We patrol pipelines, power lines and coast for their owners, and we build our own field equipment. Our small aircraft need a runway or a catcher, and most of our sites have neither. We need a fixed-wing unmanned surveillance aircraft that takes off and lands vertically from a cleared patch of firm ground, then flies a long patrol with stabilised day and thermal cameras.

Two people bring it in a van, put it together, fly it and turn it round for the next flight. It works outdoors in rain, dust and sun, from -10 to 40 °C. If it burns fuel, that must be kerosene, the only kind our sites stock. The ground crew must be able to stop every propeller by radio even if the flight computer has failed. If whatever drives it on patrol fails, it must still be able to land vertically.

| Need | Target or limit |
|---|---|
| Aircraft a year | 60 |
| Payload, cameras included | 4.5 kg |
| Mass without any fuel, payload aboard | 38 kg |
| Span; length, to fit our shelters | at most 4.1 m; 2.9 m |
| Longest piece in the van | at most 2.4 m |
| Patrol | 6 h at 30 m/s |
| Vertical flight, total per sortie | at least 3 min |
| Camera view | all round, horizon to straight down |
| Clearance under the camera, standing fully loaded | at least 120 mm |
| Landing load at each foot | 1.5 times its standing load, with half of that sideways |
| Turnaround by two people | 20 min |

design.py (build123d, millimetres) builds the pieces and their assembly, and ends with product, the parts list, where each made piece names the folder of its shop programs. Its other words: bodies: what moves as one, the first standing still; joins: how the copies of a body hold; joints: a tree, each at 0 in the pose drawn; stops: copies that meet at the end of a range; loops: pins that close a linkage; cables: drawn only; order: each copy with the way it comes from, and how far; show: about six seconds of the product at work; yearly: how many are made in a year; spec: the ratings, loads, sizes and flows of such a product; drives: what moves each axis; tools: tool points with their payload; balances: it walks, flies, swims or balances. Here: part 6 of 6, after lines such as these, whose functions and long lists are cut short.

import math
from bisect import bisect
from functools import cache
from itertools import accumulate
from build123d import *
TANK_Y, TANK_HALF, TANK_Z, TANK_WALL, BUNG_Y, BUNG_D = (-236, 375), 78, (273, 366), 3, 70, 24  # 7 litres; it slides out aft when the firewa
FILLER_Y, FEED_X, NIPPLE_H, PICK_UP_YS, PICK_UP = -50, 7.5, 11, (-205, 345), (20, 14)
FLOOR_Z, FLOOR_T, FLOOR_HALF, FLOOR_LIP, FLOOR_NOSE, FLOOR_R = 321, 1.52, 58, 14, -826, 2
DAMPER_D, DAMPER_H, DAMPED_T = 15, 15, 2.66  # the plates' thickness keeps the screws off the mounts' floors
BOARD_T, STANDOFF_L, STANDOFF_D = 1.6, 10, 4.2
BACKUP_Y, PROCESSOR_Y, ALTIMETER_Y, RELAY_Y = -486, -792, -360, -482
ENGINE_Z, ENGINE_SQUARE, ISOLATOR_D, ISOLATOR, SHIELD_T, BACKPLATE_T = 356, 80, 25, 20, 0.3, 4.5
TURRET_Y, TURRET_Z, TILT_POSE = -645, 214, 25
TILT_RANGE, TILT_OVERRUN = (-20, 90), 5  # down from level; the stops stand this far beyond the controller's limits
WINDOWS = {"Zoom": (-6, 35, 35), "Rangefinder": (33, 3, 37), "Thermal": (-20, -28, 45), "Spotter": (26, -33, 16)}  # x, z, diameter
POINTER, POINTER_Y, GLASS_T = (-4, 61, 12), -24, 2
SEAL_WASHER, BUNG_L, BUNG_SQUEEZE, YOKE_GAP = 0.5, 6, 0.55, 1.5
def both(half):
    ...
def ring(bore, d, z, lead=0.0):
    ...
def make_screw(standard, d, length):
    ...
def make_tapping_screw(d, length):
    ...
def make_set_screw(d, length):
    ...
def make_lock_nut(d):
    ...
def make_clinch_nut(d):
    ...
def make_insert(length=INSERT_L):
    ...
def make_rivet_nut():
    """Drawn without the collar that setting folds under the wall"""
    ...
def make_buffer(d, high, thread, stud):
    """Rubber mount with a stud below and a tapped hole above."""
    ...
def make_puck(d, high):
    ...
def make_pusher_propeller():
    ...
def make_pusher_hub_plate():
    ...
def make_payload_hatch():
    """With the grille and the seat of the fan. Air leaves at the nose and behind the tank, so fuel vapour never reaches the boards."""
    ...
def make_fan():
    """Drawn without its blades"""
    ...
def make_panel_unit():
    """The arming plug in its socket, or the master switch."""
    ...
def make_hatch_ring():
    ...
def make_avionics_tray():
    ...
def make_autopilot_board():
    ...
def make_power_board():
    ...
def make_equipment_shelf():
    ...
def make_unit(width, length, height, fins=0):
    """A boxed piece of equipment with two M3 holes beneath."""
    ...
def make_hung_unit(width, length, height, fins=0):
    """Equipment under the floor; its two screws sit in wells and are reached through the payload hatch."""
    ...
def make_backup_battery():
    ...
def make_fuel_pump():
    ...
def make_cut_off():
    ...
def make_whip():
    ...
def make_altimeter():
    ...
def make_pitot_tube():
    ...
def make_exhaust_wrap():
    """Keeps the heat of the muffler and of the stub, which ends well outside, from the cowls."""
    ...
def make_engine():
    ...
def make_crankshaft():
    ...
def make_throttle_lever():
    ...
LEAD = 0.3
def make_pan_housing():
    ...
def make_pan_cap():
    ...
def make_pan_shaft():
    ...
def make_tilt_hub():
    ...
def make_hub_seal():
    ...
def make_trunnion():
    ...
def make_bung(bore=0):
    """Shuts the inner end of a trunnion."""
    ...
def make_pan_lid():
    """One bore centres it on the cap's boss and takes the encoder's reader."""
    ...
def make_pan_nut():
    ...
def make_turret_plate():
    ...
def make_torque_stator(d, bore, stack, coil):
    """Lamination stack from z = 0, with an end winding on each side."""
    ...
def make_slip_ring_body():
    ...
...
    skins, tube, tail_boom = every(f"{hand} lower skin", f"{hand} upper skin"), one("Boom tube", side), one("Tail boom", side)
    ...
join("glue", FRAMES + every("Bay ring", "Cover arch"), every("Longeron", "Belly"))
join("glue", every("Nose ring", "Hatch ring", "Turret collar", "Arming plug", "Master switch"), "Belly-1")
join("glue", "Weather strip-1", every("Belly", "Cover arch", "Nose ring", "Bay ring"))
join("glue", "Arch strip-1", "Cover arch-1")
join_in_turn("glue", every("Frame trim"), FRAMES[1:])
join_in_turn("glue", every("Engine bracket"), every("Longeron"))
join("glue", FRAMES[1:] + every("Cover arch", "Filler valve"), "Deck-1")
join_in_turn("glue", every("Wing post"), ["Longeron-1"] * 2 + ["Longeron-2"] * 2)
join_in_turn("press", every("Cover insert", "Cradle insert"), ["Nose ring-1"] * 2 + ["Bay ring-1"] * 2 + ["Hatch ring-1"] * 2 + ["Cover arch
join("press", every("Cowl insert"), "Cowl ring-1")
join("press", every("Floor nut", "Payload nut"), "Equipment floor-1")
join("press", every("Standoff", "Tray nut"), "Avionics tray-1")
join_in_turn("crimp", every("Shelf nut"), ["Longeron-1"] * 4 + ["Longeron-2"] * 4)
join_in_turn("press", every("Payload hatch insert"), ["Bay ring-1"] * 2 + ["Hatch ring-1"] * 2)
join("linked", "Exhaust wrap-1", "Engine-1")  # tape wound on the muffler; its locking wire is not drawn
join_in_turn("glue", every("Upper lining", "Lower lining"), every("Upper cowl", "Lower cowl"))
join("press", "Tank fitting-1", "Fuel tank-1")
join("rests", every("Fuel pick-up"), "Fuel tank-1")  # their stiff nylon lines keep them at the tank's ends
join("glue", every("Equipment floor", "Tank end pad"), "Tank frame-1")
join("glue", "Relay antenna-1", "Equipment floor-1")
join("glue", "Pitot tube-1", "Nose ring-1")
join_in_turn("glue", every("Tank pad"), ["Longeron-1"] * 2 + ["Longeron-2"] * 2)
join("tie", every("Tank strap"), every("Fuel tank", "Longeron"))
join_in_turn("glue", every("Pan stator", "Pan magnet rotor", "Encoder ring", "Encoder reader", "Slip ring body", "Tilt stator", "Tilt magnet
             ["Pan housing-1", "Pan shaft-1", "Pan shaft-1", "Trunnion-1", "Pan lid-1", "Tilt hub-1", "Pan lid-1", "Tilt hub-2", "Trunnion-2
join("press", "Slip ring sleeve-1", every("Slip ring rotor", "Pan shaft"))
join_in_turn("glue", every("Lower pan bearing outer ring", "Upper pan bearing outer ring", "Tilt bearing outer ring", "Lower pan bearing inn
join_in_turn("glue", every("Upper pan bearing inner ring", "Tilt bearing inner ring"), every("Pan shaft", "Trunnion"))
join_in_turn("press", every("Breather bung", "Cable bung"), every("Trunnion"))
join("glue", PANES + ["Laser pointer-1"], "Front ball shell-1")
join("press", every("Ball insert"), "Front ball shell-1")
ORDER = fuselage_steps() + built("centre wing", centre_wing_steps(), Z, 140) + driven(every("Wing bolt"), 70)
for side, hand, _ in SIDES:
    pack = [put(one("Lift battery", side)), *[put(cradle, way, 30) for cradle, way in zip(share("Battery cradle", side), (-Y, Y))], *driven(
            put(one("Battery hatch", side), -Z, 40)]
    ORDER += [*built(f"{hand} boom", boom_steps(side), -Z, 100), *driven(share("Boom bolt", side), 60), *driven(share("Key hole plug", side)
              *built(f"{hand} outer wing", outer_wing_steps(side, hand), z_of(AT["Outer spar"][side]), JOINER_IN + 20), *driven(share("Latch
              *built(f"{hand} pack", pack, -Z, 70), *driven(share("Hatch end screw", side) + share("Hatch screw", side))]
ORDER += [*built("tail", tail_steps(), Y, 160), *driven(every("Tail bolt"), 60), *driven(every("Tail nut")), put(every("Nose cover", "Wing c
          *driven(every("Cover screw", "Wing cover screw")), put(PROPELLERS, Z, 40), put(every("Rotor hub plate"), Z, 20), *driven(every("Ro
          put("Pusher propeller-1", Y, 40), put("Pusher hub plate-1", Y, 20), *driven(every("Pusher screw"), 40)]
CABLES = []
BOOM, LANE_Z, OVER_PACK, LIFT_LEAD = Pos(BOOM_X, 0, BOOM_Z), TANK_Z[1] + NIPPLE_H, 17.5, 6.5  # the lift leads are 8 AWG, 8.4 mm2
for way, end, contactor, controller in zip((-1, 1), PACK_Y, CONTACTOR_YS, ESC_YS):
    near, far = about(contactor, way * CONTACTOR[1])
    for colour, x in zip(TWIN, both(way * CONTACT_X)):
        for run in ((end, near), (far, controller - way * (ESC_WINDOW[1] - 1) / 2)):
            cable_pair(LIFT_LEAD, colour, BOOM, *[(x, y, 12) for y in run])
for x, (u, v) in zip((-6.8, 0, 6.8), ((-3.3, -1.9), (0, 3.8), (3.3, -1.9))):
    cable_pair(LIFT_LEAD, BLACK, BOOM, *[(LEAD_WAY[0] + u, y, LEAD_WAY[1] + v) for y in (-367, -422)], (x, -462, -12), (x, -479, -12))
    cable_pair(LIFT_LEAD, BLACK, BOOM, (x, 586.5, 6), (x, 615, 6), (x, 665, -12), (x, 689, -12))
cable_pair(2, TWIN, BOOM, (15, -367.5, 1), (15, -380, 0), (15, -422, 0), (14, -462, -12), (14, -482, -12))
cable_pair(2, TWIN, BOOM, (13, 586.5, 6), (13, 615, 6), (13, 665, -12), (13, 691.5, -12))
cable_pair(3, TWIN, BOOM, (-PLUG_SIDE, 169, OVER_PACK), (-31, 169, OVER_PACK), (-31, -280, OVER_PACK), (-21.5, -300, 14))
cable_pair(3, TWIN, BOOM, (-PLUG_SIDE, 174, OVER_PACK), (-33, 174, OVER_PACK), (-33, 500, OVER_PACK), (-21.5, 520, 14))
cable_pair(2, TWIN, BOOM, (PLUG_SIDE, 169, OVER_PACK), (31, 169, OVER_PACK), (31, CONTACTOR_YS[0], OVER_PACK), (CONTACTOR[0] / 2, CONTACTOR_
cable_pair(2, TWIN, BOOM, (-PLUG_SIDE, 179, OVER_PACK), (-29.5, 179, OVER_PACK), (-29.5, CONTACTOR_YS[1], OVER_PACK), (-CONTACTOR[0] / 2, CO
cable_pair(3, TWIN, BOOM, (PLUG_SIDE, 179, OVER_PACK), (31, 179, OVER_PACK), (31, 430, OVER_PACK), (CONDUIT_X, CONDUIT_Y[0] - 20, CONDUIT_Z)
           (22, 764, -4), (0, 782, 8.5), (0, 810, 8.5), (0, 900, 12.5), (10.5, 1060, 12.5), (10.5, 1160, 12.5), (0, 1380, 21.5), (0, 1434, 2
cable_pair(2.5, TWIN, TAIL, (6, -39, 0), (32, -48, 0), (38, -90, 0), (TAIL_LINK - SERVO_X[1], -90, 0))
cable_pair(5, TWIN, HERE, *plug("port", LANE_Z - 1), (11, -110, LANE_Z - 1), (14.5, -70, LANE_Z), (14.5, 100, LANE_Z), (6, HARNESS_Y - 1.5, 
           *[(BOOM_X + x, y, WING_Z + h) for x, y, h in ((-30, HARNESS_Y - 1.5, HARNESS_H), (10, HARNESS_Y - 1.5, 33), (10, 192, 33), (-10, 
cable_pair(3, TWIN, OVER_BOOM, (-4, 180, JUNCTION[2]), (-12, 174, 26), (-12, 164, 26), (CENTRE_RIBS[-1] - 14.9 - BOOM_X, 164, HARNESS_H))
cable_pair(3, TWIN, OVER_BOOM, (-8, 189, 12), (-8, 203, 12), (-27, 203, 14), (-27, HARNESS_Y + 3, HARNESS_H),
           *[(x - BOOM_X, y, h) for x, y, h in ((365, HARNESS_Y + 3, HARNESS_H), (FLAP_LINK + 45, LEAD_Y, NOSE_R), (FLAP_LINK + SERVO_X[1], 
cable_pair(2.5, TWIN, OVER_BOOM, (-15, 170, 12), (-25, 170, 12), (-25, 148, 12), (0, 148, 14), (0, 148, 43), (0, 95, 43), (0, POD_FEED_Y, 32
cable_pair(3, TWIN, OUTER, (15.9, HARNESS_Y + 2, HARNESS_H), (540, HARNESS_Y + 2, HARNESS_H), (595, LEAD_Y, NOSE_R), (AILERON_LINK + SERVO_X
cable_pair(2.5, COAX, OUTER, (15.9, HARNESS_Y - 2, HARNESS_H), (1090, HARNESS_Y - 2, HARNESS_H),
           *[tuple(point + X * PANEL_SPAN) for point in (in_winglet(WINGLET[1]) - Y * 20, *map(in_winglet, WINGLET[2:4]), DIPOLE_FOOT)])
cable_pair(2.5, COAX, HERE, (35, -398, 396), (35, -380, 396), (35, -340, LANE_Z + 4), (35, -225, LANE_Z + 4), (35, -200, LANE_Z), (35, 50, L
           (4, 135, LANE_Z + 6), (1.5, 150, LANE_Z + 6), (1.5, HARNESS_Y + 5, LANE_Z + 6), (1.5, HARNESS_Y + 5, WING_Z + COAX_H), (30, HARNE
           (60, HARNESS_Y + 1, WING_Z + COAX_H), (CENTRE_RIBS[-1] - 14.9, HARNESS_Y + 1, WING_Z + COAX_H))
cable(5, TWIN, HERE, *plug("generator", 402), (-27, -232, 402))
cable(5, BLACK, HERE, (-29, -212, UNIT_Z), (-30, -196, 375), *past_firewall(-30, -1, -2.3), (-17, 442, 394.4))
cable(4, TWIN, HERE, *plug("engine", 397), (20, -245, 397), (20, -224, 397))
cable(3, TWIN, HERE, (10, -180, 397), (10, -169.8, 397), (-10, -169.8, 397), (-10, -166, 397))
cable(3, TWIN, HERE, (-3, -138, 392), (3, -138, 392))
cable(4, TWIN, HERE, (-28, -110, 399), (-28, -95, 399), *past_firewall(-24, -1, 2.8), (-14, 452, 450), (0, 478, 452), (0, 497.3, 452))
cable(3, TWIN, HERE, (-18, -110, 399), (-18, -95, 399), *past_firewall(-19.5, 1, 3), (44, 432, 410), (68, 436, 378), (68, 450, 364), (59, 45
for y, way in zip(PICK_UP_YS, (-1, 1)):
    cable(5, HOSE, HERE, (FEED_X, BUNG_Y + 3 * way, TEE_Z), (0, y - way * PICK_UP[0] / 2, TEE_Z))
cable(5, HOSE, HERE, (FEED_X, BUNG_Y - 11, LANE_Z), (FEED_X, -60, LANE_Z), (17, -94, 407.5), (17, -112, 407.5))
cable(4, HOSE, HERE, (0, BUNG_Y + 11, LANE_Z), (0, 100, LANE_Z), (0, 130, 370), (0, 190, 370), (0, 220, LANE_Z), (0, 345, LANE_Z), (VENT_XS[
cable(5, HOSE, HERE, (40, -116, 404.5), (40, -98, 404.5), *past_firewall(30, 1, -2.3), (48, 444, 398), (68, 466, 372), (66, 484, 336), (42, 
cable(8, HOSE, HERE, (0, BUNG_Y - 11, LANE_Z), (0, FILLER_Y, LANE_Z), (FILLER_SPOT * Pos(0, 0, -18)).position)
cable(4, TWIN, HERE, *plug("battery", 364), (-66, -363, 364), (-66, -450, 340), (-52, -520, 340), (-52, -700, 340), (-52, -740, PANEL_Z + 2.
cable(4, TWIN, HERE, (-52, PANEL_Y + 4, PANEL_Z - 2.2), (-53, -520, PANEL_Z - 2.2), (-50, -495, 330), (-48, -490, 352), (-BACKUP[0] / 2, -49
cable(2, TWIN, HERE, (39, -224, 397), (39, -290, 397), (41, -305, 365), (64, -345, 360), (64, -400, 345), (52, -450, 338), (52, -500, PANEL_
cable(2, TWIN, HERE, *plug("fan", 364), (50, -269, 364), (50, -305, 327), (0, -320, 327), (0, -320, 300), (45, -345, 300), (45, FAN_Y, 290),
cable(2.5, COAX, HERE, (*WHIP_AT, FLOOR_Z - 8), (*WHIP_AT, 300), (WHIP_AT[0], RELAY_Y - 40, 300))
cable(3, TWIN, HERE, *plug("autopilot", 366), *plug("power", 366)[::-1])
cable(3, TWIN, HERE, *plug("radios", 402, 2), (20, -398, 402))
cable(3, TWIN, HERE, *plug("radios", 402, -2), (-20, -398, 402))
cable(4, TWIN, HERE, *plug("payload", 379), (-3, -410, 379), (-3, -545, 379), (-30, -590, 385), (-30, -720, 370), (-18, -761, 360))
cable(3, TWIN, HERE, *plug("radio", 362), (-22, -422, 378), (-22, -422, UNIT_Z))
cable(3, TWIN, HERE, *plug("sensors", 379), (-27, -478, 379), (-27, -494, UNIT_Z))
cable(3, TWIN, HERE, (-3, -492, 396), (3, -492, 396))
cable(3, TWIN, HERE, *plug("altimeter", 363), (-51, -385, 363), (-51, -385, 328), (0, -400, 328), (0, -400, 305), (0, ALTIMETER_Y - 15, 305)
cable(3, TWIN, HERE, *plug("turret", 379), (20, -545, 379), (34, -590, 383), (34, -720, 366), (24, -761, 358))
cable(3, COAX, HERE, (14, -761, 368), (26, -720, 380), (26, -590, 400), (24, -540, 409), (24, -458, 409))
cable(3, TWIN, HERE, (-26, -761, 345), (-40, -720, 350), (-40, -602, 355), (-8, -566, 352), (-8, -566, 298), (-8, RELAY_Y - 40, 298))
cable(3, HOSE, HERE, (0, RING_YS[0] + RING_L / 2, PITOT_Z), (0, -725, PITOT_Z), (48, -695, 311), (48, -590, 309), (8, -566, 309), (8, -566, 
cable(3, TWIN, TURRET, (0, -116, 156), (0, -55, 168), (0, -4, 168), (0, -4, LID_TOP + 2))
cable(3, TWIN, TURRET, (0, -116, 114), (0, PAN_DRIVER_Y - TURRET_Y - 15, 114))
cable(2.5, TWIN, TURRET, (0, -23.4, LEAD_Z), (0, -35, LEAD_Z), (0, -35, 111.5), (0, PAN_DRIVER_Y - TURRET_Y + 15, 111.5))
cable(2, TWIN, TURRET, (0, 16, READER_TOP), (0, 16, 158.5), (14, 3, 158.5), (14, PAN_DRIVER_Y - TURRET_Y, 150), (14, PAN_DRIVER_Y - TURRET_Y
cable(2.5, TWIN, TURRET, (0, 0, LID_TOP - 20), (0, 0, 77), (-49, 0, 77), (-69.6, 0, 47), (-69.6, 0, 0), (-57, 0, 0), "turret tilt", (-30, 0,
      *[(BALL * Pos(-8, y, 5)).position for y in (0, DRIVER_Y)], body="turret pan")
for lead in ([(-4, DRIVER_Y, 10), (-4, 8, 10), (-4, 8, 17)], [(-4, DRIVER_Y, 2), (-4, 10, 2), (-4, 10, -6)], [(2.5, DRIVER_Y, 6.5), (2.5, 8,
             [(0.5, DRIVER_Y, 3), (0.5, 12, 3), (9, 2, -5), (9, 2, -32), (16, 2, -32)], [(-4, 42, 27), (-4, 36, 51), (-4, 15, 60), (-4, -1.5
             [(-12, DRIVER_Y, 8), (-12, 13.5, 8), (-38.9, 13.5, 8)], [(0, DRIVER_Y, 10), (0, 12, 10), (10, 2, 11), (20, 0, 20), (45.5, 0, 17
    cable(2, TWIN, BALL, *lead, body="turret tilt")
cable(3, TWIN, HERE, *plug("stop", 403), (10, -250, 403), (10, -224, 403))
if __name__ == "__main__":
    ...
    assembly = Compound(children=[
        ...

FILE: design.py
        *placed(make_tapping_screw(2.9, 9.5), AT["Floor screw"]),  # Floor screw
        *placed(make_clinch_nut(4), AT["Floor nut"]),  # Floor nut
        *placed(make_buffer(DAMPER_D, DAMPER_H, 4, 10), AT["Damper"]),  # Damper
        *placed(make_screw("ISO7380", 4, 6), AT["Tray screw"]),  # Tray screw, thread lock
        *placed(make_avionics_tray(), AT["Avionics tray"]),  # Avionics tray
        *placed(ring(3, STANDOFF_D, (0, STANDOFF_L)), AT["Standoff"]),  # Standoff
        *placed(make_autopilot_board(), AT["Autopilot board"]),  # Autopilot board
        *placed(make_power_board(), AT["Power board"]),  # Power board
        *placed(make_screw("ISO7380", 3, 6), AT["Board screw"]),  # Board screw, thread lock
        *placed(make_backup_battery(), AT["Backup battery"]),  # Backup battery
        *placed(make_clinch_nut(3), AT["Tray nut"]),  # Tray nut
        *placed(make_screw("ISO7380", 3, 8), AT["Backup battery screw"]),  # Backup battery screw, nylon patch
        *placed(make_unit(70, 62, 58, fins=11), AT["Video processor"]),  # Video processor
        *placed(make_altimeter(), AT["Altimeter"]),  # Altimeter
        *placed(make_hung_unit(104, 80, 34, fins=15), AT["Relay payload"]),  # Relay payload
        *placed(make_whip(), AT["Relay antenna"]),  # Relay antenna
        *placed(make_unit(44, 30, 12), AT["Pan driver"]),  # Pan driver
        *placed(make_screw("ISO7380", 3, 6), AT["Pan driver screw"]),  # Pan driver screw, nylon patch
        *placed(make_screw("ISO7380", 3, 6), AT["Processor screw"]),  # Processor screw, nylon patch
        *placed(make_clinch_nut(3), AT["Payload nut"]),  # Payload nut
        *placed(make_screw("ISO4762", 3, 8), AT["Payload screw"]),  # Payload screw, nylon patch
        *placed(make_payload_hatch(), AT["Payload hatch"]),  # Payload hatch
        *placed(make_fan(), AT["Bay fan"]),  # Bay fan
        *placed(make_tapping_screw(2.9, 9.5), AT["Fan screw"]),  # Fan screw
        *placed(make_hatch_ring(), AT["Hatch ring"]),  # Hatch ring
        *placed(make_insert(), AT["Payload hatch insert"]),  # Payload hatch insert
        *placed(make_screw("ISO7380", 3, 6), AT["Payload hatch screw"]),  # Payload hatch screw, nylon patch
        *placed(make_pitot_tube(), AT["Pitot tube"]),  # Pitot tube
        *placed(make_panel_unit(), AT["Arming plug"]),  # Arming plug
        *placed(make_panel_unit(), AT["Master switch"]),  # Master switch
        *placed(make_equipment_shelf(), AT["Equipment shelf"]),  # Equipment shelf
        *placed(make_rivet_nut(), AT["Shelf nut"]),  # Shelf nut
        *placed(make_screw("ISO7380", 3, 10), AT["Shelf screw"]),  # Shelf screw, nylon patch
        *placed(make_screw("ISO7380", 3, 6), AT["Unit screw"]),  # Unit screw, nylon patch
        *placed(make_unit(48, 56, 20), AT["Navigation receiver"]),  # Navigation receiver
        *placed(make_unit(48, 60, 30, fins=7), AT["Data radio"]),  # Data radio
        *placed(make_unit(48, 44, 18), AT["Air data unit"]),  # Air data unit
        *placed(make_unit(48, 60, 30, fins=7), AT["Video radio"]),  # Video radio
        *placed(make_unit(48, 60, 42, fins=7), AT["Generator regulator"]),  # Generator regulator
        *placed(make_unit(48, 56, 24), AT["Engine controller"]),  # Engine controller
        *placed(make_cut_off(), AT["Ignition cut-off"]),  # Ignition cut-off
        *placed(make_fuel_pump(), AT["Fuel pump"]),  # Fuel pump
        *placed(make_buffer(ISOLATOR_D, ISOLATOR, 6, 18), AT["Engine isolator"]),  # Engine isolator
        *placed(make_lock_nut(6), AT["Isolator nut"]),  # Isolator nut
        *placed(make_screw("ISO4762", 6, 10), AT["Engine screw"]),  # Engine screw, thread lock
        *placed(make_engine(), AT["Engine"]),  # Engine
        *placed(make_exhaust_wrap(), AT["Exhaust wrap"]),  # Exhaust wrap
        *placed(make_crankshaft(), AT["Crankshaft"]),  # Crankshaft
        *placed(make_throttle_lever(), AT["Throttle lever"]),  # Throttle lever
        *placed(make_pusher_propeller(), AT["Pusher propeller"]),  # Pusher propeller
        *placed(make_pusher_hub_plate(), AT["Pusher hub plate"]),  # Pusher hub plate
        *placed(make_screw("ISO4762", 4, 30), AT["Pusher screw"]),  # Pusher screw, thread lock
        *placed(make_turret_plate(), AT["Turret plate"]),  # Turret plate
        *placed(make_screw("ISO7380", 4, 6), AT["Turret screw"]),  # Turret screw, thread lock
        *placed(make_screw("ISO4762", 3, 8), AT["Housing screw"]),  # Housing screw, thread lock
        *placed(make_pan_housing(), AT["Pan housing"]),  # Pan housing
        *placed(make_pan_cap(), AT["Pan cap"]),  # Pan cap
        *placed(make_screw("ISO4762", 3, 10), AT["Cap screw"]),  # Cap screw, thread lock
        *placed(make_pan_shaft(), AT["Pan shaft"]),  # Pan shaft
        *placed(make_screw("ISO4762", 3, 8), AT["Shaft screw"]),  # Shaft screw, thread lock
        *placed(make_pan_nut(), AT["Pan nut"]),  # Pan nut, thread lock
        *placed(ring(34.4, 42, (0, 7), LEAD), AT["Lower pan bearing outer ring"]),  # Lower pan bearing outer ring
        *placed(ring(30, 34.2, (0, 7), LEAD), AT["Lower pan bearing inner ring"]),  # Lower pan bearing inner ring
        *placed(ring(24, 32, (0, 7), LEAD), AT["Upper pan bearing outer ring"]),  # Upper pan bearing outer ring
        *placed(ring(20, 23.8, (0, 7)), AT["Upper pan bearing inner ring"]),  # Upper pan bearing inner ring
        *placed(make_torque_stator(50, 35, 14, 4), AT["Pan stator"]),  # Pan stator
        *placed(ring(26, 33.8, (-2, 16)), AT["Pan magnet rotor"]),  # Pan magnet rotor
        *placed(ring(17, 24, (0, 8)), AT["Encoder ring"]),  # Encoder ring
        *placed(ring(25, 40, (0, 5)), AT["Encoder reader"]),  # Encoder reader
        *placed(make_pan_lid(), AT["Pan lid"]),  # Pan lid
        *placed(make_screw("ISO7380", 3, 6), AT["Lid screw"]),  # Lid screw, thread lock
        *placed(make_slip_ring_body(), AT["Slip ring body"]),  # Slip ring body
        *placed(make_slip_ring_rotor(), AT["Slip ring rotor"]),  # Slip ring rotor
        *placed(ring(7.5, 13.5, (-20, -15)), AT["Slip ring sleeve"]),  # Slip ring sleeve
        *placed(make_yoke_bridge(), AT["Yoke bridge"]),  # Yoke bridge
        *placed(make_yoke_arm(), AT["Yoke arm"]),  # Yoke arm
        *placed(make_screw("ISO4762", 3, 12), AT["Arm screw"]),  # Arm screw, thread lock
        *placed(make_trunnion(), AT["Trunnion"]),  # Trunnion
        *placed(make_bung(), AT["Breather bung"]),  # Breather bung
        *placed(make_bung(2.5), AT["Cable bung"]),  # Cable bung
        *placed(make_set_screw(3, 6), AT["Trunnion set screw"]),  # Trunnion set screw, thread lock
        *placed(make_yoke_cover(), AT["Yoke cover"]),  # Yoke cover
        *placed(make_screw("ISO7380", 3, 6), AT["Cheek screw"]),  # Cheek screw, thread lock
        *placed(make_tilt_hub(), AT["Tilt hub"]),  # Tilt hub
        *placed(make_hub_seal(), AT["Hub seal"]),  # Hub seal
        *placed(make_tapping_screw(2.2, 6.5), AT["Hub screw"]),  # Hub screw
        *placed(ring(18.1, 24, (0, 5), LEAD), AT["Tilt bearing outer ring"]),  # Tilt bearing outer ring
        *placed(ring(15, 17.9, (0, 5)), AT["Tilt bearing inner ring"]),  # Tilt bearing inner ring
        *placed(make_torque_stator(40, 25.5, 8, 3.6), AT["Tilt stator"]),  # Tilt stator
        *placed(ring(17, 24.7, (-2, 10)), AT["Tilt magnet rotor"]),  # Tilt magnet rotor
        *placed(make_front_ball_shell(), AT["Front ball shell"]),  # Front ball shell
        *placed(make_rear_ball_shell(), AT["Rear ball shell"]),  # Rear ball shell
        *placed(make_ball_seal(), AT["Ball seal"]),  # Ball seal
        *placed(make_insert(), AT["Ball insert"]),  # Ball insert
        *placed(ring(3.1, 5.8, (0, SEAL_WASHER)), AT["Sealing washer"]),  # Sealing washer
        *placed(make_screw("ISO4762", 3, 12), AT["Shell screw"]),  # Shell screw, thread lock
        *placed(make_optical_bench(), AT["Optical bench"]),  # Optical bench
        *placed(make_camera("Zoom"), AT["Zoom camera"]),  # Zoom camera
        *placed(make_camera("Rangefinder"), AT["Laser rangefinder"]),  # Laser rangefinder
        *placed(make_camera("Thermal"), AT["Thermal camera"]),  # Thermal camera
        *placed(make_camera("Spotter"), AT["Spotter camera"]),  # Spotter camera
        *placed(make_screw("ISO7380", 3, 6), AT["Camera screw"]),  # Camera screw, thread lock
        *placed(make_puck(8, 22), AT["Laser pointer"]),  # Laser pointer
        *placed(make_window(WINDOWS["Zoom"][2]), AT["Zoom window"]),  # Zoom window
        *placed(make_window(WINDOWS["Rangefinder"][2]), AT["Rangefinder window"]),  # Rangefinder window
        *placed(make_window(WINDOWS["Thermal"][2]), AT["Thermal window"]),  # Thermal window
        *placed(make_window(WINDOWS["Spotter"][2]), AT["Spotter window"]),  # Spotter window
        *placed(make_window(POINTER[2]), AT["Pointer window"]),  # Pointer window
        *placed(make_gimbal_driver(), AT["Gimbal driver"]),  # Gimbal driver
        *placed(make_screw("ISO7380", 3, 6), AT["Driver screw"]),  # Driver screw, thread lock
    ])


def rotors(turns):
    return {name: 360 * turns for name in ROTOR_NAMES}


product = {
    "name": "Hybrid quadplane surveillance UAV (fixed-wing VTOL aircraft)",
    "yearly": 60,
    "pieces": PIECES,
    "bodies": BODIES,
    "joins": JOINS,
    "joints": JOINTS,
    "stops": [{"joint": "turret tilt", "at": end + over - TILT_POSE, "between": ["Front ball shell-1", "Yoke cover-1"]} for end, over in zip(TILT_RANGE, both(TILT_OVERRUN))],
    "loops": LOOPS,
    "drives": DRIVES,
    "tools": [{"on": "Equipment floor-1", "at": [0, RELAY_Y, FLOOR_Z], "payload_kg": 4.5}],
    "balances": True,  # it flies
    # Rails. 44.4 V, 50 A in hover and 105 A peak for each rotor (a pack gives 225 A): one end of the pack, its fuse, plug, contactor, lift controller,
    # then three phases (67 A rated, 117 A peak) and a parking encoder to the motor. The packs come out on their hatches and are charged on the ground.
    # 28 V, 10 A: generator, regulator and power board, with the backup battery behind the master switch and a diode. From the power board, each behind a fuse:
    # 28 V, limited to 0.3 A, back to the backup battery, which floats at 4.0 V a cell while the generator runs;
    # 28 V, 5 A by a trunk to each wing's junction, which fuses each branch at 1.5 A: flap, aileron and ruddervator servos (0.15 A rated, 0.8 A peak each), landing light or heading receiver;
    # 28 V, 4 A to the video processor, and from there to the relay payload, the pan driver (pan motor and encoder) and the slip ring, whose ways are 4 for the supply,
    # 4 for Ethernet and 2 for CAN to the gimbal driver (tilt motor and encoder, cameras, lasers);
    # 12 V, 5 A to both radios, the bay fan and, through the cut-off, the engine controller (ignition, injector, crank encoder, fuel pump, throttle servo);
    # 5 V, 1 A to the autopilot board, and from it to the navigation receiver, air data unit and altimeter.
    # Stop loop, 28 V behind 0.5 A of its own, so that a failed engine leaves the lift rotors armed: stop receiver and its relay, arming plug, power board, trunks, boom plugs,
    # four contactors. The radio stop opens it, and the relay's other pole kills the engine, without the autopilot.
    # Both poles stay open from switch-on until the crew releases them by radio, and then closed until the radio stop.
    # Two CAN buses at 500 kbit/s, port and starboard, each 3 m from 120 ohm on the autopilot to the terminator in its ruddervator servo, with stubs under 0.8 m.
    # A coax runs from each radio to the dipole in its side's winglet, and from the relay to its stub. The plugs at the leads' ends aren't drawn
    "cables": CABLES,
    "order": ORDER,
    "show": [
        {"move": rotors(4) | {"pusher": 360, "throttle": -40, "turret tilt": 65}, "seconds": 1.5, "steady": True},
        {"move": rotors(6) | {"pusher": 1440, "throttle": 40, "turret tilt": -40, "port ruddervator": 20, "starboard ruddervator": 20}, "seconds": 1.2, "steady": True},
        {"move": {"pusher": 2520, "port aileron": 20, "starboard aileron": -20, "port ruddervator": -25, "turret pan": 120, "turret tilt": 10}, "seconds": 1.2, "steady": True},
        {"move": {"pusher": 3600, "port aileron": -20, "starboard aileron": 20, "port ruddervator": 25, "starboard ruddervator": -25, "turret pan": -20}, "seconds": 1.2, "steady": True},
        {"move": rotors(9) | {name: 0 for name in CONTROLS} | {"pusher": 4320, "port flap": -22, "starboard flap": -22, "turret pan": 0, "turret tilt": 0}, "seconds": 1.4, "steady": True}],
    "spec": {"grams": 38000, "use": "aircraft, outdoor", "size": [3700, None, None],
             "flows": [{"of": "kerosene", "bar": 0, "in": [0, BUNG_Y - 9, LANE_Z], "out": [FEED_X, BUNG_Y - 9, LANE_Z], "bore": 2}]},
}
